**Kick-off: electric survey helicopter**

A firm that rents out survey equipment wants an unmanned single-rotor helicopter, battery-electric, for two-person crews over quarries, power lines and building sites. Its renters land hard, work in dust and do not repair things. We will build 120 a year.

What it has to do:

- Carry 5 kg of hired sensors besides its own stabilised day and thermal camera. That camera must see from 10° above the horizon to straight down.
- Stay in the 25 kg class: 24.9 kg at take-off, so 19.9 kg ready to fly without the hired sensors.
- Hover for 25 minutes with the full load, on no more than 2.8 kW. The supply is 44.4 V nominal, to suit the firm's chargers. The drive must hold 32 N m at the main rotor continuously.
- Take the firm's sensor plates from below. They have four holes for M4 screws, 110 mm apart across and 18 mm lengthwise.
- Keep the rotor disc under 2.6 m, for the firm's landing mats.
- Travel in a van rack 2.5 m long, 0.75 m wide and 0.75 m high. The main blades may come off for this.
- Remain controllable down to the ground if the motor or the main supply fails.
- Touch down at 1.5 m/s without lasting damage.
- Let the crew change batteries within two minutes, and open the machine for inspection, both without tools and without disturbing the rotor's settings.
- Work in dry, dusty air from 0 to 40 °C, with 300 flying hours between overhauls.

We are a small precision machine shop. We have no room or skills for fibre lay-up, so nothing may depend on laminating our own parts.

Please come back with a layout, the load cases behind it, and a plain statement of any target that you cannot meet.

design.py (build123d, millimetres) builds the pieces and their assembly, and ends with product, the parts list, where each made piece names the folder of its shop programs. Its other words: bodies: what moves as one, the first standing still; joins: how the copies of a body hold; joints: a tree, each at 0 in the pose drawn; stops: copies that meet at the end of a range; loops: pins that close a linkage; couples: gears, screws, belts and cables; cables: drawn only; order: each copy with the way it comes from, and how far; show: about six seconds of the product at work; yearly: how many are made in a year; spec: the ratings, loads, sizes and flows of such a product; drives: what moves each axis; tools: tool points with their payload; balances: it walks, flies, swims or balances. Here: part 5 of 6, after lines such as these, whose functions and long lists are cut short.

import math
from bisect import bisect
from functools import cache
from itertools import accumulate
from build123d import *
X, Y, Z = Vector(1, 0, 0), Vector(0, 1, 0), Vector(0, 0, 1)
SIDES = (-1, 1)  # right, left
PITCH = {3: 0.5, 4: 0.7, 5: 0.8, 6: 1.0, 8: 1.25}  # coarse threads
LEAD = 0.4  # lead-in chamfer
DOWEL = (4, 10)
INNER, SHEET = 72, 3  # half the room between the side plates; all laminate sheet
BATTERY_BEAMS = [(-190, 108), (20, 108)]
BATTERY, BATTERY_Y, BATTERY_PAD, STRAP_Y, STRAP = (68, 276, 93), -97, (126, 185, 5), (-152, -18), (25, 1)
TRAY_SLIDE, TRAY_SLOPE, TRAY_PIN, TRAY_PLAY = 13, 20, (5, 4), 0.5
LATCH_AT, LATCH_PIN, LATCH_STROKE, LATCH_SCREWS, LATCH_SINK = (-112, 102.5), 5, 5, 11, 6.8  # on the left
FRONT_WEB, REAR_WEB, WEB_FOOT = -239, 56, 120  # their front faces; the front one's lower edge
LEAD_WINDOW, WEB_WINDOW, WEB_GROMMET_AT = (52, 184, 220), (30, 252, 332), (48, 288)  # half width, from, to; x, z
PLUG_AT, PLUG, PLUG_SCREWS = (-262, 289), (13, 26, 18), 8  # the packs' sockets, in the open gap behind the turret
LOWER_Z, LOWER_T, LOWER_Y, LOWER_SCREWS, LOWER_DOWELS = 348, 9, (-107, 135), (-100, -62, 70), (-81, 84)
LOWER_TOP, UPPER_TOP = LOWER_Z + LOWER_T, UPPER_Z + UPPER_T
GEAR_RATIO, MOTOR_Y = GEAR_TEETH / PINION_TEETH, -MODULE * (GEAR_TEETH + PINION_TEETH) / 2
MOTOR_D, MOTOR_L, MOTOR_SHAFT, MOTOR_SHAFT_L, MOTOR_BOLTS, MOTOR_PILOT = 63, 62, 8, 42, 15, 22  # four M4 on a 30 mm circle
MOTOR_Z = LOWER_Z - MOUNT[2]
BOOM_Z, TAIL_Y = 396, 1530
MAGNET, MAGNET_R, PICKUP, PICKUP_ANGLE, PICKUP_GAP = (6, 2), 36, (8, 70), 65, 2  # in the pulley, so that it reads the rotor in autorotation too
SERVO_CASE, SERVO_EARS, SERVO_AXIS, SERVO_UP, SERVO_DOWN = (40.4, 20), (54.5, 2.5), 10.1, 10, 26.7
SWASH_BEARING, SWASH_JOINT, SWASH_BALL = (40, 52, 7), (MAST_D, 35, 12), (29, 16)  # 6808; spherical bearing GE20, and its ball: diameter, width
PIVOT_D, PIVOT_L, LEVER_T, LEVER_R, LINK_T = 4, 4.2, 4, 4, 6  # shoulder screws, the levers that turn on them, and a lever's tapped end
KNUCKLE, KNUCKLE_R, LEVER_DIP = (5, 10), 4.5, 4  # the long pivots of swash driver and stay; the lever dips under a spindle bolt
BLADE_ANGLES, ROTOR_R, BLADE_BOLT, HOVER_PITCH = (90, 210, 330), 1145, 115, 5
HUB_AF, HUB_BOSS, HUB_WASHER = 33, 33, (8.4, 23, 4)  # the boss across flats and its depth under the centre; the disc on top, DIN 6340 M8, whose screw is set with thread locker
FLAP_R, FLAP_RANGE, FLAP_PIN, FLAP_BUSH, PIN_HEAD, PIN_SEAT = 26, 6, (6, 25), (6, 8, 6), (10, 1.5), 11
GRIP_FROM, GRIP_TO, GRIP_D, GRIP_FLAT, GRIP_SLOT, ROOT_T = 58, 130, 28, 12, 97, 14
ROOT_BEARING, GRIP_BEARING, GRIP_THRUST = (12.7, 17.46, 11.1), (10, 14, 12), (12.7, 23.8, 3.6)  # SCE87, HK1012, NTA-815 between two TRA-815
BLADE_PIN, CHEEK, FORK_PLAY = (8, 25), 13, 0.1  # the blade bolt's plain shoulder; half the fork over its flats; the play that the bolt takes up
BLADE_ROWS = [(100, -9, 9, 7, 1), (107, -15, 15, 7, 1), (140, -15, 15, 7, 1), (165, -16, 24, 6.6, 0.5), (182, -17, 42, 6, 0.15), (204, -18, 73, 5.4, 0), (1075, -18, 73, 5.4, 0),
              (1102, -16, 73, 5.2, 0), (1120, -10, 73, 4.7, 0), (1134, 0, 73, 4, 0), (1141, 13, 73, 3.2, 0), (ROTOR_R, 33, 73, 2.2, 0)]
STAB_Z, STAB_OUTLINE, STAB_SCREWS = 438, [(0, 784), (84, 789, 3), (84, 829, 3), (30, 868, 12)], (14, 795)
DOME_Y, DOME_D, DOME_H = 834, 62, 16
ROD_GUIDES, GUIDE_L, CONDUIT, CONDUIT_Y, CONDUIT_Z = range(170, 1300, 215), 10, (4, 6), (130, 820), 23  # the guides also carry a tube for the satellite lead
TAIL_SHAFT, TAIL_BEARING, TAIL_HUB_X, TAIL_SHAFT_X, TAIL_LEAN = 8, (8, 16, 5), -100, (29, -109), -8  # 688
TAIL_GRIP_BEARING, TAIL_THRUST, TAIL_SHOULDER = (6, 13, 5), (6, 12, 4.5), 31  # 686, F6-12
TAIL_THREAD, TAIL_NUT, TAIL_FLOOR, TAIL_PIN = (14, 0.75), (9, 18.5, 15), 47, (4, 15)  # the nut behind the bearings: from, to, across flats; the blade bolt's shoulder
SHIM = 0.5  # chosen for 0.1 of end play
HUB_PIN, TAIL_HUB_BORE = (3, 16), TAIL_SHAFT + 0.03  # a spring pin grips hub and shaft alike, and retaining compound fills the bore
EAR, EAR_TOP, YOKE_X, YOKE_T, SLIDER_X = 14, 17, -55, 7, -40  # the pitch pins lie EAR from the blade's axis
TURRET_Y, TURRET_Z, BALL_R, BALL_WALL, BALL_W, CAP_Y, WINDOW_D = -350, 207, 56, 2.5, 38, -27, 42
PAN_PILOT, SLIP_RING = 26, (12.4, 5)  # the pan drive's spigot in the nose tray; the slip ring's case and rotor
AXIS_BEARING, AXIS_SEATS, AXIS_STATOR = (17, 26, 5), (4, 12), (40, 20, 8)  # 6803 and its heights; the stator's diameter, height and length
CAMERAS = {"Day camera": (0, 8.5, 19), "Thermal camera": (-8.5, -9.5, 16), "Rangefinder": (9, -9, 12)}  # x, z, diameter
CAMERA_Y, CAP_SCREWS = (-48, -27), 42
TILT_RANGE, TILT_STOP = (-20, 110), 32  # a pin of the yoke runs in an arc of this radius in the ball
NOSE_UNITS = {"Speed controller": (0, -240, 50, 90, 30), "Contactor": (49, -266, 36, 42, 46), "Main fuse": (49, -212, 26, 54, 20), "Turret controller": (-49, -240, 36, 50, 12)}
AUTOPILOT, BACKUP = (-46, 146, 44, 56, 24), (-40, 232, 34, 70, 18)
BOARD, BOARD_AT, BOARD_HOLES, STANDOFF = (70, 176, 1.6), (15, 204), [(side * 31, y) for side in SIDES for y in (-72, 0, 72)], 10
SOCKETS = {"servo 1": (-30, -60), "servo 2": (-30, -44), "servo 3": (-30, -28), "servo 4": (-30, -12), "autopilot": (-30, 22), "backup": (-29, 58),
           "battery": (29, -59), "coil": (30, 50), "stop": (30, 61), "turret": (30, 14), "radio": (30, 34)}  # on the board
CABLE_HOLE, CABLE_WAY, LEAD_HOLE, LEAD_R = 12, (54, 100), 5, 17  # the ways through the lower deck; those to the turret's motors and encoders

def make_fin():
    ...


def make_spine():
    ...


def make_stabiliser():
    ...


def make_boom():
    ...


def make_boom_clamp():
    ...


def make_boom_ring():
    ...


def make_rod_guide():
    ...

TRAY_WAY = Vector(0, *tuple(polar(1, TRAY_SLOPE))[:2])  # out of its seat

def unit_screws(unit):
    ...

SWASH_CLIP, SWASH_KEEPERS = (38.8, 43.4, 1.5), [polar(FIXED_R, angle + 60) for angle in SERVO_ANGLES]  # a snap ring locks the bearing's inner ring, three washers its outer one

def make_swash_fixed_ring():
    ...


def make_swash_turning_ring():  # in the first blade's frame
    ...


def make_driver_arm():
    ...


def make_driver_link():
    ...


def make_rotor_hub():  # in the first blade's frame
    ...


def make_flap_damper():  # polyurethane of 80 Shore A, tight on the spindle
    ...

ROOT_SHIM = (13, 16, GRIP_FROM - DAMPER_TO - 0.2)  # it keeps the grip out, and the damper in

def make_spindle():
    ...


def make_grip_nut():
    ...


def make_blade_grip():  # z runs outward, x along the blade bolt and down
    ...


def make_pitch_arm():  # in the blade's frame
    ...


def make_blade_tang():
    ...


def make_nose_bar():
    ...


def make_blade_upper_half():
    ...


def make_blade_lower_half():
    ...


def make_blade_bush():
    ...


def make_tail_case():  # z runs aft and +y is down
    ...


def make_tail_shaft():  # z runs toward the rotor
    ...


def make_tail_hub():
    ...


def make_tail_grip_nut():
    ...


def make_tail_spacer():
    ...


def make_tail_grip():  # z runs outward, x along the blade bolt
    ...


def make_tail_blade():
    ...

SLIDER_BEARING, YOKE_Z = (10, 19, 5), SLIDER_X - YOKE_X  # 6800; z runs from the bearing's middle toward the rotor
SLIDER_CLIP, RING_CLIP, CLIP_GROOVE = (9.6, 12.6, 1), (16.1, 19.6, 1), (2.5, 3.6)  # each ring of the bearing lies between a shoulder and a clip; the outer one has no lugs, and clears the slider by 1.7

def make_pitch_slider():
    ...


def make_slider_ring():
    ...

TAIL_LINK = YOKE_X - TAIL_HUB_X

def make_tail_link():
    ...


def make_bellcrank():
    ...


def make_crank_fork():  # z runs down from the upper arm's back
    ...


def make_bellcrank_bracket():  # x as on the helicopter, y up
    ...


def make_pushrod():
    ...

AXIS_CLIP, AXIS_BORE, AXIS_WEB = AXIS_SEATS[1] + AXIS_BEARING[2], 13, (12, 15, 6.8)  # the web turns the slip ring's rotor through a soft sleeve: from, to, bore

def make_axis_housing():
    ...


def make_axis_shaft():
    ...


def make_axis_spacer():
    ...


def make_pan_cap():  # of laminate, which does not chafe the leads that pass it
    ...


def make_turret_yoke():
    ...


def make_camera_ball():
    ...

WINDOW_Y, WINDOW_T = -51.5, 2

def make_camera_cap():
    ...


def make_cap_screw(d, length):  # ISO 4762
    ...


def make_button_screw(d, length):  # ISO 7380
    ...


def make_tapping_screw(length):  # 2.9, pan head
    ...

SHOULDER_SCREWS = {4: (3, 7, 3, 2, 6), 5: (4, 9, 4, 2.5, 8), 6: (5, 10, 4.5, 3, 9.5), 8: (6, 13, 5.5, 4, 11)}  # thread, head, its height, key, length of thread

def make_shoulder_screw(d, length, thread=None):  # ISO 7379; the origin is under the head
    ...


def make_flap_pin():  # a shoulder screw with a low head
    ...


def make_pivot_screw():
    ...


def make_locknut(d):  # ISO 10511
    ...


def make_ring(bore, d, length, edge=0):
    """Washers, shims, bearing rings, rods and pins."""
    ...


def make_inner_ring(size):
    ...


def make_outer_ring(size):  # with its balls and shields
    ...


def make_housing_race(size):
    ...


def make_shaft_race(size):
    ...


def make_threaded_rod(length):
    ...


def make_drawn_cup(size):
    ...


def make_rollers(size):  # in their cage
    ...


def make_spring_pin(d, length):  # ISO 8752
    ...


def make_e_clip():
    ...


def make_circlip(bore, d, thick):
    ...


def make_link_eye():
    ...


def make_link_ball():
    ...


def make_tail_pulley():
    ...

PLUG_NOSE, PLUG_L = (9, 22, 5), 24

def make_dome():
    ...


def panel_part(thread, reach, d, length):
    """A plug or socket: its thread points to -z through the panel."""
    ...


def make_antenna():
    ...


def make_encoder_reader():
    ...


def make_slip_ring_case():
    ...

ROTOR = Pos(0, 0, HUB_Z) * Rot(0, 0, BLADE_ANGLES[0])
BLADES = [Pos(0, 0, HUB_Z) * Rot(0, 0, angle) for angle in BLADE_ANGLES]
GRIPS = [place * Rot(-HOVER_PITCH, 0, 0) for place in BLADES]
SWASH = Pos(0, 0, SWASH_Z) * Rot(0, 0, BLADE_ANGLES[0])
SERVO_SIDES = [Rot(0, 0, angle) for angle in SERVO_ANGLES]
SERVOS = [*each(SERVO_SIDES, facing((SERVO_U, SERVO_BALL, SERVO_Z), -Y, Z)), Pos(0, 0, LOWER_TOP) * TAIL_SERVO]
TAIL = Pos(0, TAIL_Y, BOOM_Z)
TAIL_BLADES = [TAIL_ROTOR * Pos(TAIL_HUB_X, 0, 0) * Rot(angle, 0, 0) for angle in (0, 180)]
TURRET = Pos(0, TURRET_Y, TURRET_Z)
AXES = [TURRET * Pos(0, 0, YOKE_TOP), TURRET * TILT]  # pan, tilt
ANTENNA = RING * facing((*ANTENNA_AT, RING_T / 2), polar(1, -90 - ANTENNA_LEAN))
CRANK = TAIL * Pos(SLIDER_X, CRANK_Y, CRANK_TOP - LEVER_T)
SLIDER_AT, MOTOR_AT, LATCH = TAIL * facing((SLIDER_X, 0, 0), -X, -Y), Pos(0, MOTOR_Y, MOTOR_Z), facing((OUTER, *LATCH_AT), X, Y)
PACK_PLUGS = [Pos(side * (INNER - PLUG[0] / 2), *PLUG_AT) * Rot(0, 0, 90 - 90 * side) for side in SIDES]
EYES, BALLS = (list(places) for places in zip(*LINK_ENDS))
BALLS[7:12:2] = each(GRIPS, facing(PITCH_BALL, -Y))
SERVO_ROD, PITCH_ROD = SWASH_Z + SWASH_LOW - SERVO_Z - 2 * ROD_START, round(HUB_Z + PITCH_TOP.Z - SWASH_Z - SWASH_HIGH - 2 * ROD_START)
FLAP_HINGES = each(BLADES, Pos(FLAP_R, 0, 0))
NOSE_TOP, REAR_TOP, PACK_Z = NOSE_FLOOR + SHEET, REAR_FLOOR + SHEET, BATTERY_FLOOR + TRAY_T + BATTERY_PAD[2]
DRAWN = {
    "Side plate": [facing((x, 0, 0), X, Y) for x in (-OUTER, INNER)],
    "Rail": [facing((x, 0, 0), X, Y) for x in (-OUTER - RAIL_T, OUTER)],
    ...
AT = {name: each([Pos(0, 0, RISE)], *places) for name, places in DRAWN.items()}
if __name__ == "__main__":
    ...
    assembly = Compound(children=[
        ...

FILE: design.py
        *[place * make_swash_turning_ring() for place in AT["Swash turning ring"]],  # Swash turning ring
        *[place * make_swash_fixed_ring() for place in AT["Swash fixed ring"]],  # Swash fixed ring
        *[place * make_inner_ring(SWASH_BEARING) for place in AT["Swash bearing inner"]],  # Swash bearing inner
        *[place * make_outer_ring(SWASH_BEARING) for place in AT["Swash bearing outer"]],  # Swash bearing outer
        *[place * make_circlip(*SWASH_CLIP) for place in AT["Swash clip"]],  # Swash clip
        *[place * make_ring(3.2, 9, 0.8) for place in AT["Keeper washer"]],  # Keeper washer
        *[place * make_button_screw(3, 6) for place in AT["Keeper screw"]],  # Keeper screw
        *[place * make_link_eye() for place in AT["Link eye"]],  # Link eye
        *[place * make_link_ball() for place in AT["Link ball"]],  # Link ball
        *[place * make_button_screw(3, 14) for place in AT["Ball screw"]],  # Ball screw
        *[place * make_threaded_rod(SERVO_ROD) for place in AT["Servo rod"]],  # Servo rod
        *[place * make_threaded_rod(PITCH_ROD) for place in AT["Pitch rod"]],  # Pitch rod
        *[place * make_threaded_rod(12) for place in AT["Driver stud"]],  # Driver stud
        *[place * make_threaded_rod(30) for place in AT["Pushrod stud"]],  # Pushrod stud
        *[place * make_driver_arm() for place in AT["Driver arm"]],  # Driver arm
        *[place * make_driver_link() for place in AT["Driver link"]],  # Driver link
        *[place * make_shoulder_screw(*KNUCKLE, 6) for place in AT["Lever screw"]],  # Lever screw
        *[place * make_pivot_screw() for place in AT["Pivot screw"]],  # Pivot screw
        *[place * make_rotor_hub() for place in AT["Rotor hub"]],  # Rotor hub
        *[place * make_ring(*HUB_WASHER) for place in AT["Hub washer"]],  # Hub washer
        *[place * make_button_screw(8, 16) for place in AT["Hub bolt"]],  # Hub bolt
        *[place * make_ring(4.3, 9, 0.8) for place in AT["Cross washer"]],  # Cross washer
        *[place * make_cap_screw(4, 25) for place in AT["Hub pinch screw"]],  # Hub pinch screw
        *[place * make_flap_pin() for place in AT["Spindle bolt"]],  # Spindle bolt
        *[place * make_locknut(4) for place in AT["Locknut"]],  # Locknut
        *[place * make_spindle() for place in AT["Spindle"]],  # Spindle
        *[place * make_ring(*FLAP_BUSH, 0.2) for place in AT["Flap bush"]],  # Flap bush
        *[place * make_flap_damper() for place in AT["Flap damper"]],  # Flap damper
        *[place * make_ring(*ROOT_SHIM) for place in AT["Root shim"]],  # Root shim
        *[place * make_blade_grip() for place in AT["Blade grip"]],  # Blade grip
        *[place * make_grip_nut() for place in AT["Grip nut"]],  # Grip nut
        *[place * make_button_screw(3, 6) for place in AT["Grease screw"]],  # Grease screw
        *[place * make_rollers(ROOT_BEARING) for place in AT["Root bearing inner"]],  # Root bearing inner
        *[place * make_drawn_cup(ROOT_BEARING) for place in AT["Root bearing outer"]],  # Root bearing outer
        *[place * make_rollers(GRIP_BEARING) for place in AT["Grip bearing inner"]],  # Grip bearing inner
        *[place * make_drawn_cup(GRIP_BEARING) for place in AT["Grip bearing outer"]],  # Grip bearing outer
        *[place * make_housing_race(GRIP_THRUST) for place in AT["Grip thrust cage"]],  # Grip thrust cage
        *[place * make_shaft_race(GRIP_THRUST) for place in AT["Grip thrust race"]],  # Grip thrust race
        *[place * make_ring(5.3, 10, 1) for place in AT["Spindle washer"]],  # Spindle washer
        *[place * make_locknut(5) for place in AT["Spindle nut"]],  # Spindle nut
        *[place * make_pitch_arm() for place in AT["Pitch arm"]],  # Pitch arm
        *[place * make_button_screw(4, 12) for place in AT["Arm screw"]],  # Arm screw
        *[place * make_blade_upper_half() for place in AT["Blade upper half"]],  # Blade upper half
        *[place * make_blade_lower_half() for place in AT["Blade lower half"]],  # Blade lower half
        *[place * make_nose_bar() for place in AT["Nose bar"]],  # Nose bar
        *[place * make_blade_tang() for place in AT["Blade tang"]],  # Blade tang
        *[place * make_blade_bush() for place in AT["Blade bush"]],  # Blade bush
        *[place * make_shoulder_screw(*BLADE_PIN) for place in AT["Blade bolt"]],  # Blade bolt
        *[place * make_ring(6.4, 12, 1.6) for place in AT["Blade washer"]],  # Blade washer
        *[place * make_locknut(6) for place in AT["Blade nut"]],  # Blade nut
        *[place * make_boom() for place in AT["Boom"]],  # Boom
        *[place * make_boom_clamp() for place in AT["Boom clamp"]],  # Boom clamp
        *[place * make_cap_screw(4, 18) for place in AT["Pinch screw"]],  # Pinch screw
        *[place * make_cap_screw(4, 6) for place in AT["Boom screw"]],  # Boom screw
        *[place * make_boom_ring() for place in AT["Boom ring"]],  # Boom ring
        *[place * make_button_screw(3, 20) for place in AT["Ring screw"]],  # Ring screw
        *[place * panel_part(6.35, 10, 11, 14) for place in AT["Antenna base"]],  # Antenna base
        *[place * make_antenna() for place in AT["Antenna"]],  # Antenna
        *[place * make_fin() for place in AT["Fin"]],  # Fin
        *[place * make_spine() for place in AT["Spine"]],  # Spine
        *[place * make_stabiliser() for place in AT["Stabiliser"]],  # Stabiliser
        *[place * make_dome() for place in AT["Satellite antenna"]],  # Satellite antenna
        *[place * make_tapping_screw(9.5) for place in AT["Stabiliser screw"]],  # Stabiliser screw
        *[place * make_rod_guide() for place in AT["Rod guide"]],  # Rod guide
        *[place * make_tapping_screw(6.5) for place in AT["Guide screw"]],  # Guide screw
        *[place * make_ring(*CONDUIT, CONDUIT_Y[1] - CONDUIT_Y[0]) for place in AT["Conduit"]],  # Conduit
        *[place * make_pushrod() for place in AT["Pushrod"]],  # Pushrod
        *[place * make_tail_case() for place in AT["Tail case"]],  # Tail case
        *[place * make_button_screw(3, 5) for place in AT["Case screw"]],  # Case screw
        *[place * make_inner_ring(TAIL_BEARING) for place in AT["Tail bearing inner"]],  # Tail bearing inner
        *[place * make_outer_ring(TAIL_BEARING) for place in AT["Tail bearing outer"]],  # Tail bearing outer
        *[place * make_e_clip() for place in AT["E-clip"]],  # E-clip
        *[place * make_tail_shaft() for place in AT["Tail shaft"]],  # Tail shaft
        *[place * make_tail_pulley() for place in AT["Tail pulley"]],  # Tail pulley
        *[place * make_tail_hub() for place in AT["Tail hub"]],  # Tail hub
        *[place * make_spring_pin(*HUB_PIN) for place in AT["Hub pin"]],  # Hub pin
        *[place * make_tail_grip() for place in AT["Tail grip"]],  # Tail grip
        *[place * make_tail_grip_nut() for place in AT["Tail grip nut"]],  # Tail grip nut
        *[place * make_tail_spacer() for place in AT["Tail spacer"]],  # Tail spacer
        *[place * make_inner_ring(TAIL_GRIP_BEARING) for place in AT["Tail grip bearing inner"]],  # Tail grip bearing inner
        *[place * make_outer_ring(TAIL_GRIP_BEARING) for place in AT["Tail grip bearing outer"]],  # Tail grip bearing outer
        *[place * make_housing_race(TAIL_THRUST) for place in AT["Tail thrust cage"]],  # Tail thrust cage
        *[place * make_shaft_race(TAIL_THRUST) for place in AT["Tail thrust race"]],  # Tail thrust race
        *[place * make_ring(6, 8, SHIM) for place in AT["Tail shim"]],  # Tail shim
        *[place * make_ring(4.3, 9, 0.8) for place in AT["Tail washer"]],  # Tail washer
        *[place * make_cap_screw(4, 8) for place in AT["Tail spindle screw"]],  # Tail spindle screw
        *[place * make_tail_blade() for place in AT["Tail blade"]],  # Tail blade
        *[place * make_shoulder_screw(*TAIL_PIN) for place in AT["Tail blade bolt"]],  # Tail blade bolt
        *[place * make_locknut(3) for place in AT["Small locknut"]],  # Small locknut
        *[place * make_pitch_slider() for place in AT["Pitch slider"]],  # Pitch slider
        *[place * make_slider_ring() for place in AT["Slider ring"]],  # Slider ring
        *[place * make_inner_ring(SLIDER_BEARING) for place in AT["Slider bearing inner"]],  # Slider bearing inner
        *[place * make_outer_ring(SLIDER_BEARING) for place in AT["Slider bearing outer"]],  # Slider bearing outer
        *[place * make_circlip(*SLIDER_CLIP) for place in AT["Slider clip"]],  # Slider clip
        *[place * make_circlip(*RING_CLIP) for place in AT["Ring clip"]],  # Ring clip
        *[place * make_tail_link() for place in AT["Tail link"]],  # Tail link
        *[place * make_bellcrank() for place in AT["Bellcrank"]],  # Bellcrank
        *[place * make_crank_fork() for place in AT["Crank fork"]],  # Crank fork
        *[place * make_button_screw(3, 10) for place in AT["Fork screw"]],  # Fork screw
        *[place * make_button_screw(3, 18) for place in AT["Crank bolt"]],  # Crank bolt
        *[place * make_bellcrank_bracket() for place in AT["Bellcrank bracket"]],  # Bellcrank bracket
        *[place * make_button_screw(3, 10) for place in AT["Crank bracket screw"]],  # Crank bracket screw
        *[place * make_axis_housing() for place in AT["Axis housing"]],  # Axis housing
        *[place * make_axis_shaft() for place in AT["Axis shaft"]],  # Axis shaft
        *[place * make_axis_spacer() for place in AT["Axis spacer"]],  # Axis spacer
        *[place * make_inner_ring(AXIS_BEARING) for place in AT["Axis bearing inner"]],  # Axis bearing inner
        *[place * make_outer_ring(AXIS_BEARING) for place in AT["Axis bearing outer"]],  # Axis bearing outer
        *[place * make_circlip(16.2, 19.8, 1) for place in AT["Circlip"]],  # Circlip
        *[place * make_ring(24.6, AXIS_STATOR[0] - 0.06, AXIS_STATOR[2]) for place in AT["Axis stator"]],  # Axis stator
        *[place * make_ring(17.04, 24, AXIS_STATOR[2]) for place in AT["Axis rotor"]],  # Axis rotor
        *[place * make_ring(17.04, 24, 4) for place in AT["Encoder ring"]],  # Encoder ring
        *[place * make_encoder_reader() for place in AT["Encoder reader"]],  # Encoder reader
        *[place * make_button_screw(3, 6) for place in AT["Flange screw"]],  # Flange screw
        *[place * make_button_screw(3, 8) for place in AT["Housing screw"]],  # Housing screw
        *[place * make_turret_yoke() for place in AT["Turret yoke"]],  # Turret yoke
        *[place * make_camera_ball() for place in AT["Camera ball"]],  # Camera ball
        *[place * make_camera_cap() for place in AT["Camera cap"]],  # Camera cap
        *[place * make_ring(0, WINDOW_D, WINDOW_T) for place in AT["Camera window"]],  # Camera window
        *[place * make_ring(0, CAMERAS["Day camera"][2], CAMERA_Y[1] - CAMERA_Y[0] - 1, 0.5) for place in AT["Day camera"]],  # Day camera
        *[place * make_ring(0, CAMERAS["Thermal camera"][2], CAMERA_Y[1] - CAMERA_Y[0] - 1, 0.5) for place in AT["Thermal camera"]],  # Thermal camera
        *[place * make_ring(0, CAMERAS["Rangefinder"][2], CAMERA_Y[1] - CAMERA_Y[0] - 1, 0.5) for place in AT["Rangefinder"]],  # Rangefinder
        *[place * make_tapping_screw(9.5) for place in AT["Cap screw"]],  # Cap screw
        *[place * make_ring(0, 8, 16) for place in AT["Tilt pin"]],  # Tilt pin
        *[place * make_ring(0, DOWEL[0], DOWEL[1], LEAD) for place in AT["Tilt stop"]],  # Tilt stop
        *[place * make_inner_ring(TAIL_BEARING) for place in AT["Tilt bearing inner"]],  # Tilt bearing inner
        *[place * make_outer_ring(TAIL_BEARING) for place in AT["Tilt bearing outer"]],  # Tilt bearing outer
        *[place * make_slip_ring_case() for place in AT["Slip ring case"]],  # Slip ring case
        *[place * make_ring(0, 5, 18.9) for place in AT["Slip ring rotor"]],  # Slip ring rotor
        *[place * make_ring(SLIP_RING[1], 7, AXIS_WEB[1] - AXIS_WEB[0]) for place in AT["Slip ring sleeve"]],  # Slip ring sleeve
        *[place * make_pan_cap() for place in AT["Pan cap"]],  # Pan cap
    ])


# ---------------------------------------------------------------- the product's data

ALU, STRONG_ALU, SHAFT_STEEL, CASE_STEEL, NYLON = "aluminium 6061-T6", "aluminium 7075-T6", "stainless steel 420", "case-hardening steel 16MnCr5", "PA12"
BENT_ALU, LAMINATE = "aluminium 5052-H32", "phenolic laminate"
BRIGHT, GREY, DARK, BLACK = "aluminium", "#6a686c anodised aluminium", "#453f3d anodised aluminium", "#232225 anodised aluminium"
CARBON, CARBON_PAINT, BLADE, BALL_BLACK = "#3b343e plastic", "#3b343e paint", "#4c4644 plastic", "#1d1b1c plastic"


def made(name, material, finish, **more):
    return {"folder": name.lower().replace(" ", "_"), "material": material, "finish": finish, **more}


def bought(name, material=None, finish=None, grams=None, **more):
    return {key: value for key, value in {"bought": name, "material": material, "finish": finish, "grams": grams, **more}.items() if value}


def thread(male, d, start, end, pitch=None):
    return {"male": male, "d": d, "pitch": pitch or PITCH[d], "from": list(start), "to": list(end)}


def shoulder_screw(d, length, grams, threaded=None, head=""):
    size, usual = SHOULDER_SCREWS[d][0], SHOULDER_SCREWS[d][-1]
    return bought(f"{head}shoulder screw {d} x {length}, {f'short thread M{size} x {threaded}' if threaded else f'M{size}'}, 12.9", "alloy steel", "blackened steel", grams, threads=[thread(True, size, (0, 0, -length), (0, 0, -length - (threaded or usual)))])


def unit_threads(name):
    x, y = NOSE_UNITS[name][:2]
    return [thread(False, 3, (u - x, v - y, 0), (u - x, v - y, 7)) for u, v in unit_screws(NOSE_UNITS[name])]


def copies(name, *numbers):
    return [f"{name}-{k}" for k in numbers or range(1, len(AT[name]) + 1)]


def every(*names):
    return [copy for name in names for copy in copies(name)]


def nth(k, *names):
    return [f"{name}-{k}" for name in names]


def rings(name, *numbers):
    """Both rings of these bearings."""
    return copies(name + " inner", *numbers) + copies(name + " outer", *numbers)


def point(place, *at):
    return [round(v, 3) for v in (place * Pos(*at or (0, 0, 0))).position]


def axis(place, way=Z):
    return [round(v, 5) for v in (place * Pos(way)).position - place.position]


def put(what, way=None, travel=40):
    moves = {"path": [list(move) for move in way]} if isinstance(way, tuple) and isinstance(way[0], Vector) else {"from": list(way), "travel": travel} if way else {}
    return {"put": [what] if isinstance(what, str) else what, **moves}


def drive_in(name, *numbers, travel=40):
    """Steps for screws, nuts and pins: each comes along its own z axis."""
    ways = {}
    for copy in copies(name, *numbers):
        ways.setdefault(tuple(v + 0.0 for v in axis(AT[name][int(copy.rpartition("-")[2]) - 1])), []).append(copy)
    return [put(names, way, travel) for way, names in ways.items()]


def group(name, way, travel, *steps, **more):
    """Built aside, then put on."""
    flat = [s for step in steps for s in (step if isinstance(step, list) else [step])]
    return [{"group": name, "steps": flat}, {**put("@" + name, way, travel), **more}]


def link(k):
    return nth(k, "Link eye", "Link ball")


def link_rod(name, stud, k, way):
    along = Vector(axis(EYES[k - 1]))
    return group(name, way, 20, put(stud), put(link(k), -along, 12), put(link(k + 1), along, 12))


def hinge(name, on, moves, place, way=Z, limits=None, kind="hinge", **more):
    return {"name": name, "type": kind, "on": on, "moves": moves, "at": point(place), "axis": axis(place, way), **({"range": limits} if limits else {}), **more}


THREE, TWO = (1, 2, 3), (1, 2)
BODIES = {
    "frame": [],
    "motor rotor": every("Motor rotor", "Pinion", "Pinion screw", "Pinion bearing inner"),
    "main gear": every("Main gear", "Gear hub", "Gear screw", "Sprag clutch"),
    "mast": every("Mast", "Mast bearing inner", "Mast spacer", "Mast collar", "Mast washer", "Mast screw", "Clutch sleeve", "Clutch rollers", "Speed magnet", "Drive pulley", "Pulley bolt", "Rotor hub", "Hub bolt",
                  "Hub washer", "Cross washer", "Locknut", "Hub pinch screw", "Flap bush", "Flap damper") + ["Set screw-2", "Lever screw-1"],
    **{f"spindle {k}": nth(k, "Spindle", "Spindle bolt", "Spindle washer", "Spindle nut", "Root shim", "Root bearing inner", "Grip bearing inner", "Grip thrust race") for k in THREE},
    "battery": every("Battery tray", "Battery beam", "Battery screw", "Battery pad", "Battery pack", "Battery strap") + copies("Tray screw", 1, 2, 3, 4), "latch pin": ["Latch pin-1"],
    **{f"idler {k}": nth(k, "Idler wheel") for k in TWO},
    "swash ball": ["Swash ball-1"],
    "turning ring": every("Swash race", "Swash turning ring", "Swash bearing inner", "Swash clip") + copies("Link ball", 7, 9, 11, 13) + copies("Ball screw", 6, 8, 10, 12),
    "fixed ring": every("Swash fixed ring", "Swash bearing outer", "Keeper washer", "Keeper screw", "Stay screw") + copies("Link ball", 2, 4, 6, 16) + copies("Ball screw", 3, 5),
    **{f"servo arm {k}": [f"Servo output-{k}", f"Link ball-{2 * k - 1}", f"Ball screw-{max(2 * k - 2, 1)}"] for k in THREE},
    **{f"servo link {k}": [f"Servo rod-{k}", *copies("Link eye", 2 * k - 1, 2 * k)] for k in THREE},
    **{f"grip {k}": nth(k, "Blade grip", "Grip nut", "Grease screw", "Root bearing outer", "Grip bearing outer", "Grip thrust cage", "Pitch arm", "Blade bolt", "Blade washer", "Blade nut")
       + copies("Arm screw", 2 * k - 1, 2 * k) + [f"Link ball-{2 * k + 6}", f"Ball screw-{2 * k + 5}"] for k in THREE},
    **{f"blade {k}": nth(k, "Blade upper half", "Blade lower half", "Nose bar", "Blade tang", "Blade bush") for k in THREE},
    **{f"pitch link {k}": [f"Pitch rod-{k}", *copies("Link eye", 2 * k + 5, 2 * k + 6)] for k in THREE},
    "driver arm": ["Driver arm-1", "Lever screw-2"], "driver link": ["Driver link-1", "Driver stud-1", "Link eye-13"],
    "stay arm": ["Driver arm-2", "Lever screw-4"], "stay link": ["Driver link-2", "Driver stud-2", "Link eye-16"],
    "tail rotor": every("Tail shaft", "Tail bearing inner", "E-clip", "Tail pulley", "Tail hub", "Hub pin", "Tail grip bearing inner", "Tail thrust race", "Tail shim", "Tail washer",
                        "Tail spindle screw") + ["Set screw-1"],
    **{f"tail blade {k}": nth(k, "Tail grip", "Tail grip nut", "Tail spacer", "Tail thrust cage", "Tail blade", "Tail blade bolt", "Small locknut")
       + copies("Tail grip bearing outer", 2 * k - 1, 2 * k) + [f"Pivot screw-{2 * k}"] for k in TWO},
    **{f"tail link {k}": nth(k, "Tail link") for k in TWO},
    "slider": every("Pitch slider", "Slider bearing inner", "Slider clip") + copies("Pivot screw", 1, 3),
    "slider ring": every("Slider ring", "Slider bearing outer", "Ring clip") + copies("Pivot screw", 7, 8),
    "bellcrank": every("Bellcrank", "Crank fork", "Fork screw", "Crank bolt") + ["Link ball-15", "Small locknut-3"], "pushrod": every("Pushrod", "Pushrod stud") + copies("Link eye", 14, 15),
    "tail servo arm": ["Servo output-4", "Link ball-14", "Ball screw-13"],
    "yoke": every("Turret yoke", "Axis shaft", "Axis spacer", "Axis bearing inner", "Circlip", "Axis rotor", "Encoder ring", "Flange screw", "Tilt pin", "Tilt stop", "Tilt bearing inner", "Slip ring rotor", "Slip ring sleeve"),
    "camera": every("Camera ball", "Camera cap", "Camera window", *CAMERAS, "Cap screw", "Tilt bearing outer") + nth(2, "Axis housing", "Axis stator", "Encoder reader")
    + copies("Axis bearing outer", 3, 4) + copies("Housing screw", 4, 5, 6),
}

FORK_REACH = BLADE_BOLT - GRIP_SLOT  # a blade lags and folds about its bolt until its shank meets the root of the fork
FOLD = round(180 - math.degrees(math.atan2(GRIP_D / 2, FORK_REACH) + math.asin(BLADE_ROWS[1][2] / math.hypot(GRIP_D / 2, FORK_REACH))), 1)

# The autopilot limits the servos' travel, and with it the ranges of swashplate, links and slider: collective 5 +- 12, cyclic +- 10, tail pitch +- 25 degrees.
JOINTS = [
    hinge("main rotor", "frame", "mast", ROTOR, -Z), hinge("motor", "frame", "motor rotor", MOTOR_AT, -Z),
    hinge("freewheel", "mast", "main gear", DRAWN["Sprag clutch"][0], Z, holds_by=["Sprag clutch-1", "Clutch rollers-1"]),  # locked under power; in autorotation the gear falls behind the mast
    hinge("battery latch", "frame", "latch pin", LATCH, Z, [0, LATCH_STROKE], "slide", holds_by=["Battery latch-1", "Latch pin-1"]),
    hinge("battery tray", "frame", "battery", Pos(0, *BATTERY_BEAMS[0]), TRAY_WAY, [0, TRAY_SLIDE], "slide", after={"battery latch": LATCH_STROKE}, holds_by=["Latch pin-1", "Battery tray-1"]),
    *(hinge(f"idler {k}", "frame", f"idler {k}", DRAWN["Idler wheel"][k - 1]) for k in TWO),
    *(hinge(f"swash servo {k}", "frame", f"servo arm {k}", SERVOS[k - 1], Z, [-32, 32]) for k in THREE),
    hinge("collective", "mast", "swash ball", SWASH, Z, [-5.2, 5.2], "slide"),
    hinge("cyclic", "swash ball", "turning ring", SWASH, Z, {"tilt": [-7, 7], "lean": [-7, 7], "turn": [-3, 3]}, "ball"),
    hinge("swash bearing", "turning ring", "fixed ring", SWASH),
    *(hinge(f"servo link {k}", f"servo arm {k}", f"servo link {k}", EYES[2 * k - 2], X, {"tilt": [-5, 5], "lean": [-5, 5], "turn": [-36, 36]}, "ball") for k in THREE),
    *(hinge(f"blade flap {k}", "mast", f"spindle {k}", FLAP_HINGES[k - 1], -Y, [-FLAP_RANGE, FLAP_RANGE], holds_by=nth(k, "Flap damper", "Spindle")) for k in THREE),
    *(hinge(f"blade pitch {k}", f"spindle {k}", f"grip {k}", BLADES[k - 1], -X, [-20, 20]) for k in THREE),
    *(hinge(f"blade fold {k}", f"grip {k}", f"blade {k}", GRIPS[k - 1] * Pos(BLADE_BOLT, 0, 0), Z, [-FOLD, FOLD], holds_by=nth(k, "Blade grip", "Blade upper half")) for k in THREE),
    *(hinge(f"pitch link {k}", "turning ring", f"pitch link {k}", EYES[2 * k + 4], X, {"tilt": [-10, 10], "lean": [-10, 10], "turn": [-10, 10]}, "ball") for k in THREE),
    hinge("driver arm", "mast", "driver arm", DRAWN["Driver arm"][0], Z, [-12, 12]), hinge("driver knee", "driver arm", "driver link", DRAWN["Driver link"][0], Z, [-14, 14]),
    hinge("stay arm", "frame", "stay arm", DRAWN["Driver arm"][1], Z, [-16, 16]), hinge("stay knee", "stay arm", "stay link", DRAWN["Driver link"][1], Z, [-20, 20]),
    hinge("tail rotor", "frame", "tail rotor", TAIL, -X), hinge("tail servo", "frame", "tail servo arm", SERVOS[3], Z, [-17, 17]),
    hinge("pushrod", "tail servo arm", "pushrod", EYES[13], X, {"tilt": [-1, 1], "lean": [-1, 1], "turn": [-18, 18]}, "ball"),
    hinge("bellcrank", "frame", "bellcrank", CRANK, Z, [-10, 10]), hinge("tail slider", "tail rotor", "slider", TAIL * Pos(SLIDER_X, 0, 0), X, [-5.8, 5.8], "slide"),
    hinge("slider bearing", "slider", "slider ring", TAIL * Pos(SLIDER_X, 0, 0), X),
    *(hinge(f"tail pitch {k}", "tail rotor", f"tail blade {k}", DRAWN["Tail grip"][k - 1], -Z, [-25, 25]) for k in TWO),
    *(hinge(f"tail link {k}", "slider", f"tail link {k}", DRAWN["Tail link"][k - 1] * Pos(TAIL_LINK, 0, 0), Z, [-2, 2]) for k in TWO),
    hinge("camera pan", "frame", "yoke", AXES[0]), hinge("camera tilt", "yoke", "camera", TURRET, X, list(TILT_RANGE)),
]

LOOPS = [
    *({"type": "ball", "between": [f"servo link {k}", "fixed ring"], "at": point(BALLS[2 * k - 1]), "axis": axis(BALLS[2 * k - 1])} for k in THREE),
    *({"type": "ball", "between": [f"pitch link {k}", f"grip {k}"], "at": point(BALLS[2 * k + 5]), "axis": axis(BALLS[2 * k + 5])} for k in THREE),
    {"type": "ball", "between": ["driver link", "turning ring"], "at": point(BALLS[12]), "axis": axis(BALLS[12])},
    {"type": "ball", "between": ["stay link", "fixed ring"], "at": point(BALLS[15]), "axis": axis(BALLS[15])},
    {"type": "ball", "between": ["pushrod", "bellcrank"], "at": point(BALLS[14]), "axis": [0, 0, 1]},
    {"type": "slot", "between": ["bellcrank", "slider ring"], "at": point(DRAWN["Pivot screw"][6], 0, 0, -PIVOT_L / 2), "axis": [0, 0, 1], "along": [0, 1, 0]},
    *({"between": [f"tail link {k}", f"tail blade {k}"], "at": point(DRAWN["Tail link"][k - 1]), "axis": axis(DRAWN["Tail link"][k - 1])} for k in TWO),
]


def seated(name, k, housing, shaft=None):
    """A bearing's press fits."""
    return [[f"{name} outer-{k}", housing, "press"], *([[f"{name} inner-{k}", shaft, "press"]] if shaft else [])]


# Glue is retaining compound on round metal seats, epoxy on laminate, prints, tangs and payload spacers, and the tape of self-adhesive parts. Every screw in metal without a locknut has threadlocker, except those that are turned by hand.
# Grease: gear case, clutch, grips, swashplate's slide, tail slider and all lever pivots.
JOINS = [
    *seated("Mast bearing", 1, "Lower deck-1"), *seated("Mast bearing", 2, "Mast tower-1"), *seated("Pinion bearing", 1, "Pinion housing-1"),
    ["Sprag clutch-1", "Gear hub-1", "press"], ["Pinion-1", "Motor rotor-1", "glue"], ["Speed magnet-1", "Drive pulley-1", "glue"], ["Rotor hub-1", "Mast-1", "clamp"],
    *([f"Deck dowel-{k + 1}", "Upper deck-1" if k % 4 > 1 else "Lower deck-1", "press"] for k in range(8)), *([pin, "Motor plate-1", "press"] for pin in copies("Housing dowel")),
    *([bush, "Lower deck-1", "glue"] for bush in copies("Cable bush")), *([*nth(k, "Loom guide", "Side plate"), "glue"] for k in TWO), *([*nth(k, "Battery plug", "Battery socket"), "press"] for k in TWO),
    ["Swash bearing outer-1", "Swash fixed ring-1", "glue"], *([ring, "Swash turning ring-1", "glue"] for ring in every("Swash bearing inner", "Swash race")),
    *([piece, "Rotor hub-1", "press"] for piece in every("Flap bush", "Flap damper")),
    *(join for k in THREE for name, seat in (("Root bearing", "Grip nut"), ("Grip bearing", "Blade grip")) for join in seated(name, k, f"{seat}-{k}")),
    *([*nth(k, core, half), "glue"] for k in THREE for core in ("Nose bar", "Blade tang", "Blade bush") for half in ("Blade upper half", "Blade lower half")),
    *([*nth(k, *pair), "glue"] for k in THREE for pair in (("Blade upper half", "Blade lower half"), ("Blade bush", "Blade tang"))),
    *(join for k in TWO for join in seated("Tail bearing", k, "Tail case-1")), *([ring, "Tail hub-1", "press"] for ring in every("Tail grip bearing inner", "Hub pin")),
    ["Hub pin-1", "Tail shaft-1", "press"], ["Tail hub-1", "Tail shaft-1", "glue"],
    *seated("Slider bearing", 1, "Slider ring-1", "Pitch slider-1"), *([stud, "Pushrod-1", "glue"] for stud in copies("Pushrod stud")),
    *([ring, "Boom-1", "clamp"] for ring in every("Boom clamp", "Boom ring")), *([piece, "Boom-1", "glue"] for piece in every("Fin", "Spine")), ["Satellite antenna-1", "Stabiliser-1", "glue"],
    ["Conduit-1", "Rod guide-1", "glue"],
    *([spacer, f"Cross beam-{1 + k // 2}", "glue"] for k, spacer in enumerate(copies("Payload spacer"))), *([insert, "Avionics cover-1", "press"] for insert in copies("Cover insert")),
    *([nut, "Rear bulkhead-1" if 4 <= k < 8 else "Front bulkhead-1", "press"] for k, nut in enumerate(copies("Clinch nut"))),
    *([guide, web, "glue"] for guide, web in zip(copies("Tray guide"), every("Front bulkhead", "Rear bulkhead"))),
    *([piece, "Canopy-1", "glue"] for piece in every("Rear grille", "Front grille")), *([insert, post, "press"] for insert, post in zip(copies("Post insert"), every("Front post", "Rear post"))),
    *([washer, post, "glue"] for washer, post in zip(copies("Canopy washer"), every("Front post", "Rear post"))),
    ["Battery pad-1", "Battery tray-1", "glue"], *([strap, held, "tie"] for strap in copies("Battery strap") for held in every("Battery pack", "Battery tray")),
    ["Autopilot pad-1", "Rear tray-1", "glue"], ["Autopilot-1", "Autopilot pad-1", "glue"], ["Backup battery-1", "Rear tray-1", "glue"],
    *(join for k in range(1, 5) for join in seated("Axis bearing", k, f"Axis housing-{(k + 1) // 2}")),
    *([f"{piece}-{k}", f"Axis {seat}-{k}", "glue"] for k in TWO for piece, seat in (("Axis stator", "housing"), ("Encoder reader", "housing"), ("Axis rotor", "shaft"), ("Encoder ring", "shaft"))),
    ["Tilt bearing outer-1", "Camera ball-1", "glue"], ["Tilt pin-1", "Turret yoke-1", "glue"], *([piece, "Camera cap-1", "glue"] for piece in every("Camera window", *CAMERAS)),
    ["Tilt stop-1", "Turret yoke-1", "glue"], ["Pan cap-1", "Axis housing-1", "glue"], ["Slip ring case-1", "Pan cap-1", "glue"], *(["Slip ring sleeve-1", other, "press"] for other in ("Slip ring rotor-1", "Axis shaft-1")),
]


def servo_steps(k):
    return group(f"servo {k}", Z, 70, put(f"Servo bracket-{k}"), put(nth(k, "Servo case", "Servo output"), axis(SERVOS[k - 1])), drive_in("Servo screw", *range(4 * k - 3, 4 * k + 1)))


def grip_steps(k):
    out = Vector(axis(BLADES[k - 1], X))
    return [*drive_in("Flap bush", 2 * k - 1, 2 * k, travel=10), put(f"Flap damper-{k}", out),
            *group(f"grip set {k}", out, 60, put(f"Spindle-{k}"), put(nth(k, "Grip thrust cage", "Grip thrust race"), -out, 70),
                   group(f"grip nut {k}", -out, 70, put(f"Grip nut-{k}"), put(rings("Root bearing", k), out)),
                   group(f"grip barrel {k}", out, 45, put(f"Blade grip-{k}"), put(rings("Grip bearing", k), -out, 45)), put(f"Root shim-{k}", -out, 60), drive_in("Grease screw", k)),
            *drive_in("Spindle bolt", k), *drive_in("Spindle washer", k, travel=12), *drive_in("Spindle nut", k, travel=12)]


def blade_steps(k):
    up = axis(GRIPS[k - 1])
    return [*group(f"blade set {k}", axis(BLADES[k - 1], X), 40, put(f"Blade lower half-{k}"), put(nth(k, "Blade tang", "Nose bar"), up), put(f"Blade bush-{k}", up), put(f"Blade upper half-{k}", up)),
            *drive_in("Blade bolt", k), *drive_in("Blade washer", k, travel=14), *drive_in("Blade nut", k, travel=14)]


def tail_grip_steps(k):
    stack = [f"Tail grip nut-{k}", rings("Tail grip bearing", 2 * k - 1), f"Tail spacer-{k}", nth(k, "Tail thrust cage", "Tail thrust race"), f"Tail shim-{k}", rings("Tail grip bearing", 2 * k),
             *nth(k, "Tail washer", "Tail spindle screw", "Tail grip")]
    return [put(what, axis(TAIL_BLADES[k - 1]), 45) for what in stack]


def axis_steps(k, way, travel, *more):
    up = Vector(axis(AXES[k - 1]))
    return group(f"axis drive {k}", way, travel, put(f"Axis housing-{k}"), put(rings("Axis bearing", 2 * k - 1), -up), put(f"Axis shaft-{k}", -up), put(f"Axis spacer-{k}", up), put(rings("Axis bearing", 2 * k), up),
                 put(f"Circlip-{k}", up), put(nth(k, "Axis stator", "Axis rotor"), up), put(nth(k, "Encoder ring", "Encoder reader"), up), *more)


def plate_steps(k):
    side = SIDES[k - 1]
    posts = [group(f"{which} post {k}", X * side, 20, put(f"{which} post-{k}"), drive_in("Post insert", n), drive_in("Canopy washer", n)) for which, n in (("Front", k), ("Rear", k + 2))]
    latch = [put(every("Battery latch", "Latch pin"), X), *drive_in("Latch screw")] if side > 0 else []
    return [*group(f"side {k}", X * side, 40, put(f"Side plate-{k}"), put(nth(k, "Loom guide", "Battery socket"), -X * side), drive_in("Socket screw", 2 * k - 1, 2 * k), *posts, drive_in("Post screw", k, k + 2), latch),
            *drive_in("Deck screw", *range(6 * k - 5, 6 * k - 2))]


def deck_dowels(first):
    return [put(copies("Deck dowel", k, k + 1), X * side) for k, side in zip((first, first + 4), SIDES)]


LATCH_DRAWN = {"Latch pin-1": [LATCH_STROKE, 0, 0]}
ORDER = [
    # main drive, as yet without its mast
    put("Lower deck-1"), put(rings("Mast bearing", 1), -Z), *deck_dowels(1), *drive_in("Cable bush"), put(nth(4, "Servo case", "Servo output"), Z), *drive_in("Servo screw", 13, 14, 15, 16),
    put("Gear pan-1", Z), put("Mast spacer-1", Z), put("Clutch sleeve-1", Z),
    *group("gear", Z, 70, put("Gear hub-1"), put(every("Sprag clutch", "Clutch rollers"), Z), put("Main gear-1", -Z), drive_in("Gear screw")), put("Gear lid-1", Z), *drive_in("Pan screw"), put("Gear flap-1", Z), *drive_in("Gear flap screw"),
    *group("pulley", Z, 40, put("Drive pulley-1"), put("Speed magnet-1", Z)),

    *group("motor unit", -Y, 60, put("Motor plate-1"), drive_in("Housing dowel"), put(every("Motor stator", "Motor rotor"), -Z, 50), drive_in("Motor screw"), put("Pinion-1", Z), drive_in("Pinion screw"),
           group("pinion support", Z, 50, put("Pinion housing-1"), put(rings("Pinion bearing"), Z)), drive_in("Housing bolt", travel=50)), *drive_in("Mount screw"),
    # frame
    *plate_steps(1),
    *group("upper deck", X, 40, put("Upper deck-1"), deck_dowels(3), group("tower", -Z, 100, put("Mast tower-1"), put(rings("Mast bearing", 2), Z)), drive_in("Tower screw"),
           put(every("Idler post"), -Z), drive_in("Idler post screw"), *(put(nth(k, "Idler sleeve", "Idler wheel"), -Z) for k in TWO), drive_in("Idler axle"),
           *(servo_steps(k) for k in THREE), put("Stay post-1", Z), drive_in("Bracket screw")),
    *drive_in("Deck screw", 4, 5, 6), *plate_steps(2), *drive_in("Deck screw", 10, 11, 12), put("Deck brace-1", -Y, 80), *drive_in("Brace screw, thread lock"),
    *group("rear web", -Z, 260, put("Rear bulkhead-1"), drive_in("Clinch nut", 5, 6, 7, 8, travel=10), put("Tray guide-2", Y), drive_in("Bulkhead grommet", travel=10)),
    *drive_in("Bulkhead screw", 1, 2), *drive_in("Web screw", 5, 6, 7, 8),
    *group("front web", -Z, 160, put("Front bulkhead-1"), drive_in("Clinch nut", 1, 2, 3, 4, 9, 10, travel=10), put("Tray guide-1", -Y), put("Cross beam-3", -Z), drive_in("Bulkhead screw", 3, 4),
           aside=LATCH_DRAWN),
    *drive_in("Web screw", 1, 2, 3, 4, 9, 10),
    put("Cross beam-7", Z, 160), put(copies("Cross beam", 4, 5), -Z, 140), put(copies("Cross beam", 1, 2, 6), -Z), *drive_in("Beam screw"), *drive_in("Bulkhead screw", 5, 6), put(every("Payload spacer"), -Z),
    put("Rail-1", -X), put("Rail-2", X), *drive_in("Rail screw"), put(every("Leg post"), (Z * -6, Y * -200)), put("Right leg-1", -X), put("Left leg-1", X), *drive_in("Leg bolt"),
    *group("avionics", (Z * 3, Y * 210), None, put("Rear tray-1"), put(every("Standoff"), Z), drive_in("Board screw", *range(1, 7)), put("Power board-1", Z), drive_in("Board screw", *range(7, 13)),
           put("Autopilot pad-1", Z), put("Autopilot-1", Z), put("Backup battery-1", Z)), *drive_in("Tray screw", 5, 6, 7, 8), *group("roof", Y, 220, put("Avionics cover-1"), drive_in("Cover insert", travel=10)), *drive_in("Cover screw"),
    *group("radio", -Z, 60, put("Radio case-1"), drive_in("Stop grommet", travel=10), drive_in("Radio plug"), drive_in("Antenna jack"), drive_in("Arming switch"),
           drive_in("Plug nut", travel=8), drive_in("Jack nut", 1, travel=8), drive_in("Switch nut", travel=13)), *drive_in("Radio screw", travel=90),
    *group("radio pan", -Z, 40, put("Radio lid-1"), put("Data radio-1", Z), drive_in("Radio foot screw")), *drive_in("Lid screw"),
    *group("nose units", (Z * 4, Y * -200), None, put("Nose tray-1"), put(every(*NOSE_UNITS, "Lead clip"), Z), drive_in("Unit screw"), drive_in("Clip screw")), *drive_in("Tray screw", *range(9, 15)),
    # turret: the slip ring's leads are laid through the shafts and the yoke's groove before the ball goes in, and plugged in before its cap goes on
    *group("turret", -Z, 50, put("Turret yoke-1"),
           axis_steps(1, Z, 20, put("Pan cap-1", Z), group("slip ring", Z, 40, put(every("Slip ring case", "Slip ring rotor")), put("Slip ring sleeve-1", -Z))), drive_in("Flange screw", 1, 2, 3),
           group("ball", -Z, 130, put("Camera ball-1"), put(rings("Tilt bearing"), -X), axis_steps(2, X, 50), drive_in("Housing screw", 4, 5, 6, travel=60)),
           drive_in("Flange screw", 4, 5, 6), put(every("Tilt pin", "Tilt stop"), -X),
           group("sensors", -Y, 20, put("Camera cap-1"), put(every(*CAMERAS), Y), put("Camera window-1", -Y)), drive_in("Cap screw")), *drive_in("Housing screw", 1, 2, 3),
    # boom
    *group("tail boom", Y, 240, put("Boom-1"), put("Fin-1", -Z), put("Spine-1", Z), put("Stabiliser-1", Z), drive_in("Stabiliser screw"), put("Satellite antenna-1", Z),
           group("aerial", -Y, 340, put("Boom ring-1"), put(every("Antenna base", "Antenna"), axis(ANTENNA)), drive_in("Jack nut", 2, travel=5)), drive_in("Ring screw"), drive_in("Small locknut", 4),
           put(every("Boom clamp"), -Y, 200), drive_in("Boom screw"), drive_in("Pinch screw"),
           put(copies("Rod guide", 1, 2, 3), -Y, 500), put(copies("Rod guide", 4, 5, 6), Y, 700), drive_in("Guide screw"), put("Conduit-1", -Y, 710),
           group("rod", Y, 1400, put("Pushrod-1"), put("Pushrod stud-1", -Y), put("Pushrod stud-2", Y)), put(link(14), -Y), put(link(15), Y),
           group("tail unit", Y, 90, put("Tail case-1"), put(rings("Tail bearing", 1), -X), put(rings("Tail bearing", 2), X)), drive_in("Case screw")),
    *drive_in("Clamp screw"), *drive_in("Ball screw", 13, travel=110),
    # The endless belt goes in while neither shaft is there: it is drawn through the boom, looped round the tail pulley at the case's window, and dropped over the sleeve's top. The idlers tension it.
    put("Tail pulley-1", (Y * -1.5, Z * -50)), {"put": ["Tail belt-1"], "in_place": "threaded"},
    put("Tail shaft-1", -X, 70), put("E-clip-1", -Z, 20), put("E-clip-2", -Z, 20), *drive_in("Set screw", 1),
    put("Mast-1", Z, 200), put("Mast washer-1", -Z, 260), *drive_in("Mast screw", travel=260), *drive_in("Pulley bolt"), *drive_in("Cross washer"), *drive_in("Locknut"),
    put("Mast collar-1", Z, 120), *drive_in("Set screw", 2), *drive_in("Speed pickup", travel=80), *drive_in("Pickup nut", travel=20),
    # tail rotor
    *group("slider set", -X, 85, put("Slider ring-1"), put(rings("Slider bearing"), -X), put("Ring clip-1", -X), put("Pitch slider-1", -X), put("Slider clip-1", X)),
    *group("tail head", -X, 30, put("Tail hub-1"), *(tail_grip_steps(k) for k in TWO)), *drive_in("Hub pin"), *(put(f"Tail link-{k}", axis(TAIL_BLADES[k - 1], Y)) for k in TWO),
    *drive_in("Pivot screw", 1, 2, 3, 4), put("Bellcrank-1", -Z), put("Small locknut-3", -X), *drive_in("Crank bolt"), put("Bellcrank bracket-1", -X, 10), *drive_in("Crank bracket screw"),
    put("Crank fork-1", Z, 60), *drive_in("Fork screw"), *drive_in("Pivot screw", 5, 6, 7, 8),
    *(s for k in TWO for s in (put(f"Tail blade-{k}", axis(TAIL_BLADES[k - 1])), *drive_in("Tail blade bolt", k), *drive_in("Small locknut", k))),
    # swashplate and its links
    *group("swashplate", Z, 90, put("Swash turning ring-1"), put(every("Swash ball", "Swash race"), Z),
           group("swash ring", -Z, 20, put("Swash fixed ring-1"), put(rings("Swash bearing"), -Z), drive_in("Keeper washer"), drive_in("Keeper screw")), put("Swash clip-1", -Z)),
    *(s for k in THREE for s in link_rod(f"servo link set {k}", f"Servo rod-{k}", 2 * k - 1, axis(SERVO_SIDES[k - 1], (X - Y).normalized()))), *drive_in("Ball screw", *range(1, 6), travel=18),
    *group("stay", X, 10, put("Driver link-2"), put("Driver stud-2", Z), put(link(16), Z)), put("Driver arm-2", (Z * -12, X * 20)), *drive_in("Lever screw", 3, 4, travel=20), *drive_in("Stay screw"),
    *(s for k in THREE for s in link_rod(f"pitch link set {k}", f"Pitch rod-{k}", 2 * k + 5, axis(BALLS[2 * k + 4]))), *drive_in("Ball screw", 6, 8, 10, travel=18),
    # Batteries: the tray is lifted until its pins top out, and let down forward; its ramp pushes the latch aside, which then springs in.
    *group("battery", (TRAY_WAY * TRAY_SLIDE, Z * -140), None, put("Battery tray-1"), put(every("Battery beam"), -Z), drive_in("Tray screw", 1, 2, 3, 4), drive_in("Battery screw"), put("Battery pad-1", Z),
           put("Battery pack-1", Z, 100), put("Battery pack-2", Z, 100), {"put": every("Battery strap"), "in_place": "wound"}, aside=LATCH_DRAWN), put(every("Battery plug"), -Z, 20),
    # canopy and head
    put("Rear cowl-1", (Y * 12, Z * 160)), *drive_in("Cowl screw"),
    *group("hood", Z, 400, put("Canopy-1"), put(every("Rear grille", "Front grille"), Z)), *drive_in("Canopy screw"),
    *group("head", Z, 60, put("Rotor hub-1"), *(grip_steps(k) for k in THREE)), *drive_in("Hub washer"), *drive_in("Hub bolt"), *drive_in("Hub pinch screw"),
    *(put(f"Pitch arm-{k}", axis(BLADES[k - 1], X), 120) for k in THREE), *drive_in("Arm screw"), *drive_in("Ball screw", 7, 9, 11, travel=18),
    put("Driver arm-1", axis(BALLS[12]), 8), *drive_in("Lever screw", 1, travel=20),
    *group("driver", axis(BALLS[12]), 10, put("Driver link-1"), put("Driver stud-1", axis(EYES[12], -Z)), put(link(13), axis(EYES[12], -Z))), *drive_in("Lever screw", 2, travel=20), *drive_in("Ball screw", 12, travel=16),
    *(s for k in THREE for s in blade_steps(k)),
]

#   44.4 V, 63 A in hover, 120 A peak: the two packs, each on its plug, in series -> 125 A fuse -> contactor -> 160 A speed controller -> three phases to the motor (8 and 6 mm2)
#   44.4 V, 5 A peak: from the fuse holder's 10 A tap to the power board, which has seven step-down converters of 5 A, each behind its own 2 A fuse
#   8.2 V, 4 x 5 A at stall: each servo has its own converter, and its own diode and fuse from the backup rail
#   7.4 V backup pack, on a plug that fits no other socket: the board charges it and reports its voltage; the autopilot switches it in for the flight and out after landing
#   12 V, 0.7 A: the data radio alone, with its own diode and fuse from the backup rail, so that the link outlives the main supply
#   12 V, 0.9 A: the contactor's coil, the charger behind a fuse, and the autopilot's regulator. The coil has its own diode and fuse from the backup rail, on which it holds.
#     The stop switch on the radio case lies in the coil's circuit, on a lead and a socket of its own, and cuts the motor; the autopilot can open that circuit too
#   5 V, 0.6 A, from that 12 V rail or the backup rail: autopilot, and through it satellite receiver, speed pickup and current sensor
#   24 V, 0.6 A, on a plug that fits no other socket: turret controller -> pan motor and encoder; through the slip ring -> tilt motor and encoder, and at 5 V cameras and rangefinder
#   The servos take their pulses from the autopilot through the power board; the speed controller has its own lead. There are no brakes and no fans.

def cable(d, colour, first, last, *points, bodies=()):
    """A cable through points, which leaves along first and arrives along last."""
    points = [Vector(p) for p in points]
    ways = [Vector(first), *((b - a).normalized() + (c - b).normalized() for a, b, c in zip(points, points[1:], points[2:])), Vector(last)]
    return {"d": d, "finish": f"{colour} rubber",
            "through": [[body, point(Pos(p)), point(Pos(way.normalized()))] for body, p, way in zip(bodies or ["frame"] * len(points), points, ways)]}


def to_board(socket, rise=22):
    x, y = (a + b for a, b in zip(BOARD_AT, SOCKETS[socket]))
    top = REAR_TOP + STANDOFF + BOARD[2]
    return (x, y - 4, top + rise), (x, y, top + 10), (x, y, top)


def to_autopilot(x):
    front, z = AUTOPILOT[1] - AUTOPILOT[3] / 2, REAR_TOP + 15
    return (x, front - 14, z + 2), (x, front, z)


def through_web(side, across, up):
    return [(side * WEB_GROMMET_AT[0] + across, REAR_WEB + step, WEB_GROMMET_AT[1] + up) for step in (-12, 0, 12)]


def through_deck(side, shift):
    return [(side * CABLE_WAY[0] + shift, CABLE_WAY[1], z) for z in (LOWER_TOP + 12, LOWER_TOP, LOWER_Z, LOWER_Z - 12)]


def servo_lead(k, *points):
    place = SERVOS[k - 1] * Pos(-23, 0, -SERVO_DOWN)
    return cable(2.4, "black", axis(place, -Z), -Z, place.position, *points, *to_board(f"servo {k}"))


def in_turret(*points):
    return [TURRET.position + Vector(p) for p in points]


def pack_lead(side, pole):
    x, y, z = PACK_PLUGS[side > 0].position + Vector(0, 6 * pole, -PLUG[2] / 2 - PLUG_L)
    start = Vector(side * (34 + 8 * side * pole), BATTERY_Y - BATTERY[1] / 2, 201)
    return cable(6, "red" if pole == side else "black", -Y, Z, start, (start.X + side, FRONT_WEB - 5, 202), (start.X + 0.5 * (x - start.X), y - 4, 220), (x, y, z), bodies=["battery", "battery", "frame", "frame"])


SOCKET_X, SOCKET_REAR, AUTOPILOT_TOP, CAMERA_BACK = INNER - PLUG[0], PLUG_AT[0] + PLUG[1] / 2, REAR_TOP + 3 + AUTOPILOT[4], CAMERA_Y[1] - 1
CABLES = [
    *(pack_lead(side, pole) for side in SIDES for pole in SIDES),
    cable(6, "red", X, X, *((side * SOCKET_X, PLUG_AT[0] - 6, PLUG_AT[1]) for side in SIDES)),  # pack to pack
    cable(6, "red", Y, -Y, (65, SOCKET_REAR, 290), (66, -190, 290), (66, -152, 290), (57.5, -133, 306.5), (49, -152, 323), (49, -176, 323), (49, -185, 323)),  # to the fuse
    cable(6, "red", -Y, -Y, (49, -239, 323), (49, -245, 323)),  # to the contactor
    cable(6, "red", -Y, Y, (52, -287, 326), (31, -307, 326), (10, -285, 326)),  # to the speed controller
    cable(6, "black", Y, -Y, (-65, SOCKET_REAR, 290), (-42, -185, 290), (-40, -152, 290), (-29, -132, 306.5), (-18, -152, 323), (-18, -176, 323), (-18, -195, 323)),  # return
    *(cable(5, colour, Y, Y, (x, -195, 328), (x, MOTOR_Y - math.sqrt(MOTOR_D**2 / 4 - x * x), MOTOR_Z - 6)) for x, colour in ((-7, "blue"), (0, "yellow"), (7, "black"))),  # phases
    cable(2.4, "red", Y, -Z, (58, -185, 318), (62, -145, 322), (61, -80, 300), *through_web(1, 2, -3), (48, 122, 276), *to_board("battery")),
    cable(2.4, "black", Y, -Z, (18, -195, 318), (24, -150, 318), (44, -112, 302), (54, -80, 297), *through_web(1, -2, -3), (45, 122, 274), *to_board("battery")),
    cable(3, "black", Y, -Z, (64, -245, 342), (65, -160, 338), (65, -80, 308), *through_web(1, 3, 2), (56, 145, 281), (50, 230, 279), *to_board("coil")),
    cable(2.4, "black", Y, Y, (-22, -195, 331), (-36, -150, 330), (-56, -80, 305), *through_web(-1, -3, -2), *to_autopilot(-60)),  # throttle
    cable(2.4, "black", Z, Y, (44, -194, 332), (34, -182, 350), (-20, -160, 350), (-50, -80, 310), *through_web(-1, 1, -3), *to_autopilot(-51)),  # current sensor
    cable(2.4, "black", Z, -Z, DRAWN["Speed pickup"][0].position + Z * PICKUP[1], (11, 41, 475), (-6, 58, 474), (-35, 68, 468), (-45, 78, 454), (-47, 84, 436), *through_deck(-1, 0),
          (-52, 103, 300), (-47, 122, 280), (-44, 132, AUTOPILOT_TOP)),  # speed pickup
    servo_lead(1, (-60, 33, 476), (-57, 58, 472), (-52, 72, 456), (-52, 76, 440), *through_deck(-1, 2.6), (-46, 103, 300), (-30, 122, 281)),
    servo_lead(2, (16, -66, 475), (44, -56, 472), (64, -10, 469), (65, 34, 469), (58, 60, 466), (54, 72, 454), (54, 76, 440), *through_deck(1, 2), (48, 102, 302), (18, 126, 284)),
    servo_lead(3, (51, 46, 475), (48, 64, 468), (47, 72, 454), (48, 76, 440), *through_deck(1, -2), (43, 100, 304), (12, 122, 287), (-6, 156, 282)),
    servo_lead(4, (-27, 96, 302), (-22, 122, 285), (-18, 168, 285)),
    cable(2.4, "black", -Z, -Z, (0, DOME_Y, STAB_Z + SHEET), (0, DOME_Y, 428), *((0, y, BOOM_Z + CONDUIT_Z) for y in (DOME_Y - 9, CONDUIT_Y[1] - 6, 540, 160, CONDUIT_Y[0])), (-1, 123, 419), (-9, 113, 419), (-22, 109, 418), (-46, 105, 404),
          *through_deck(-1, -2.6), (-57, 103, 300), (-55, 122, 280), (-54, 132, AUTOPILOT_TOP)),  # satellite receiver, in its tube inside the boom
    cable(4, "black", Z, -Z, (-40, 162, AUTOPILOT_TOP), (-36, 174, 278), (-21, 208, 278), *to_board("autopilot")),
    cable(3, "red", Z, -Z, (-42, 244, REAR_TOP + BACKUP[4]), (-38, 246, 266), (-25, 251, 273), *to_board("backup")),
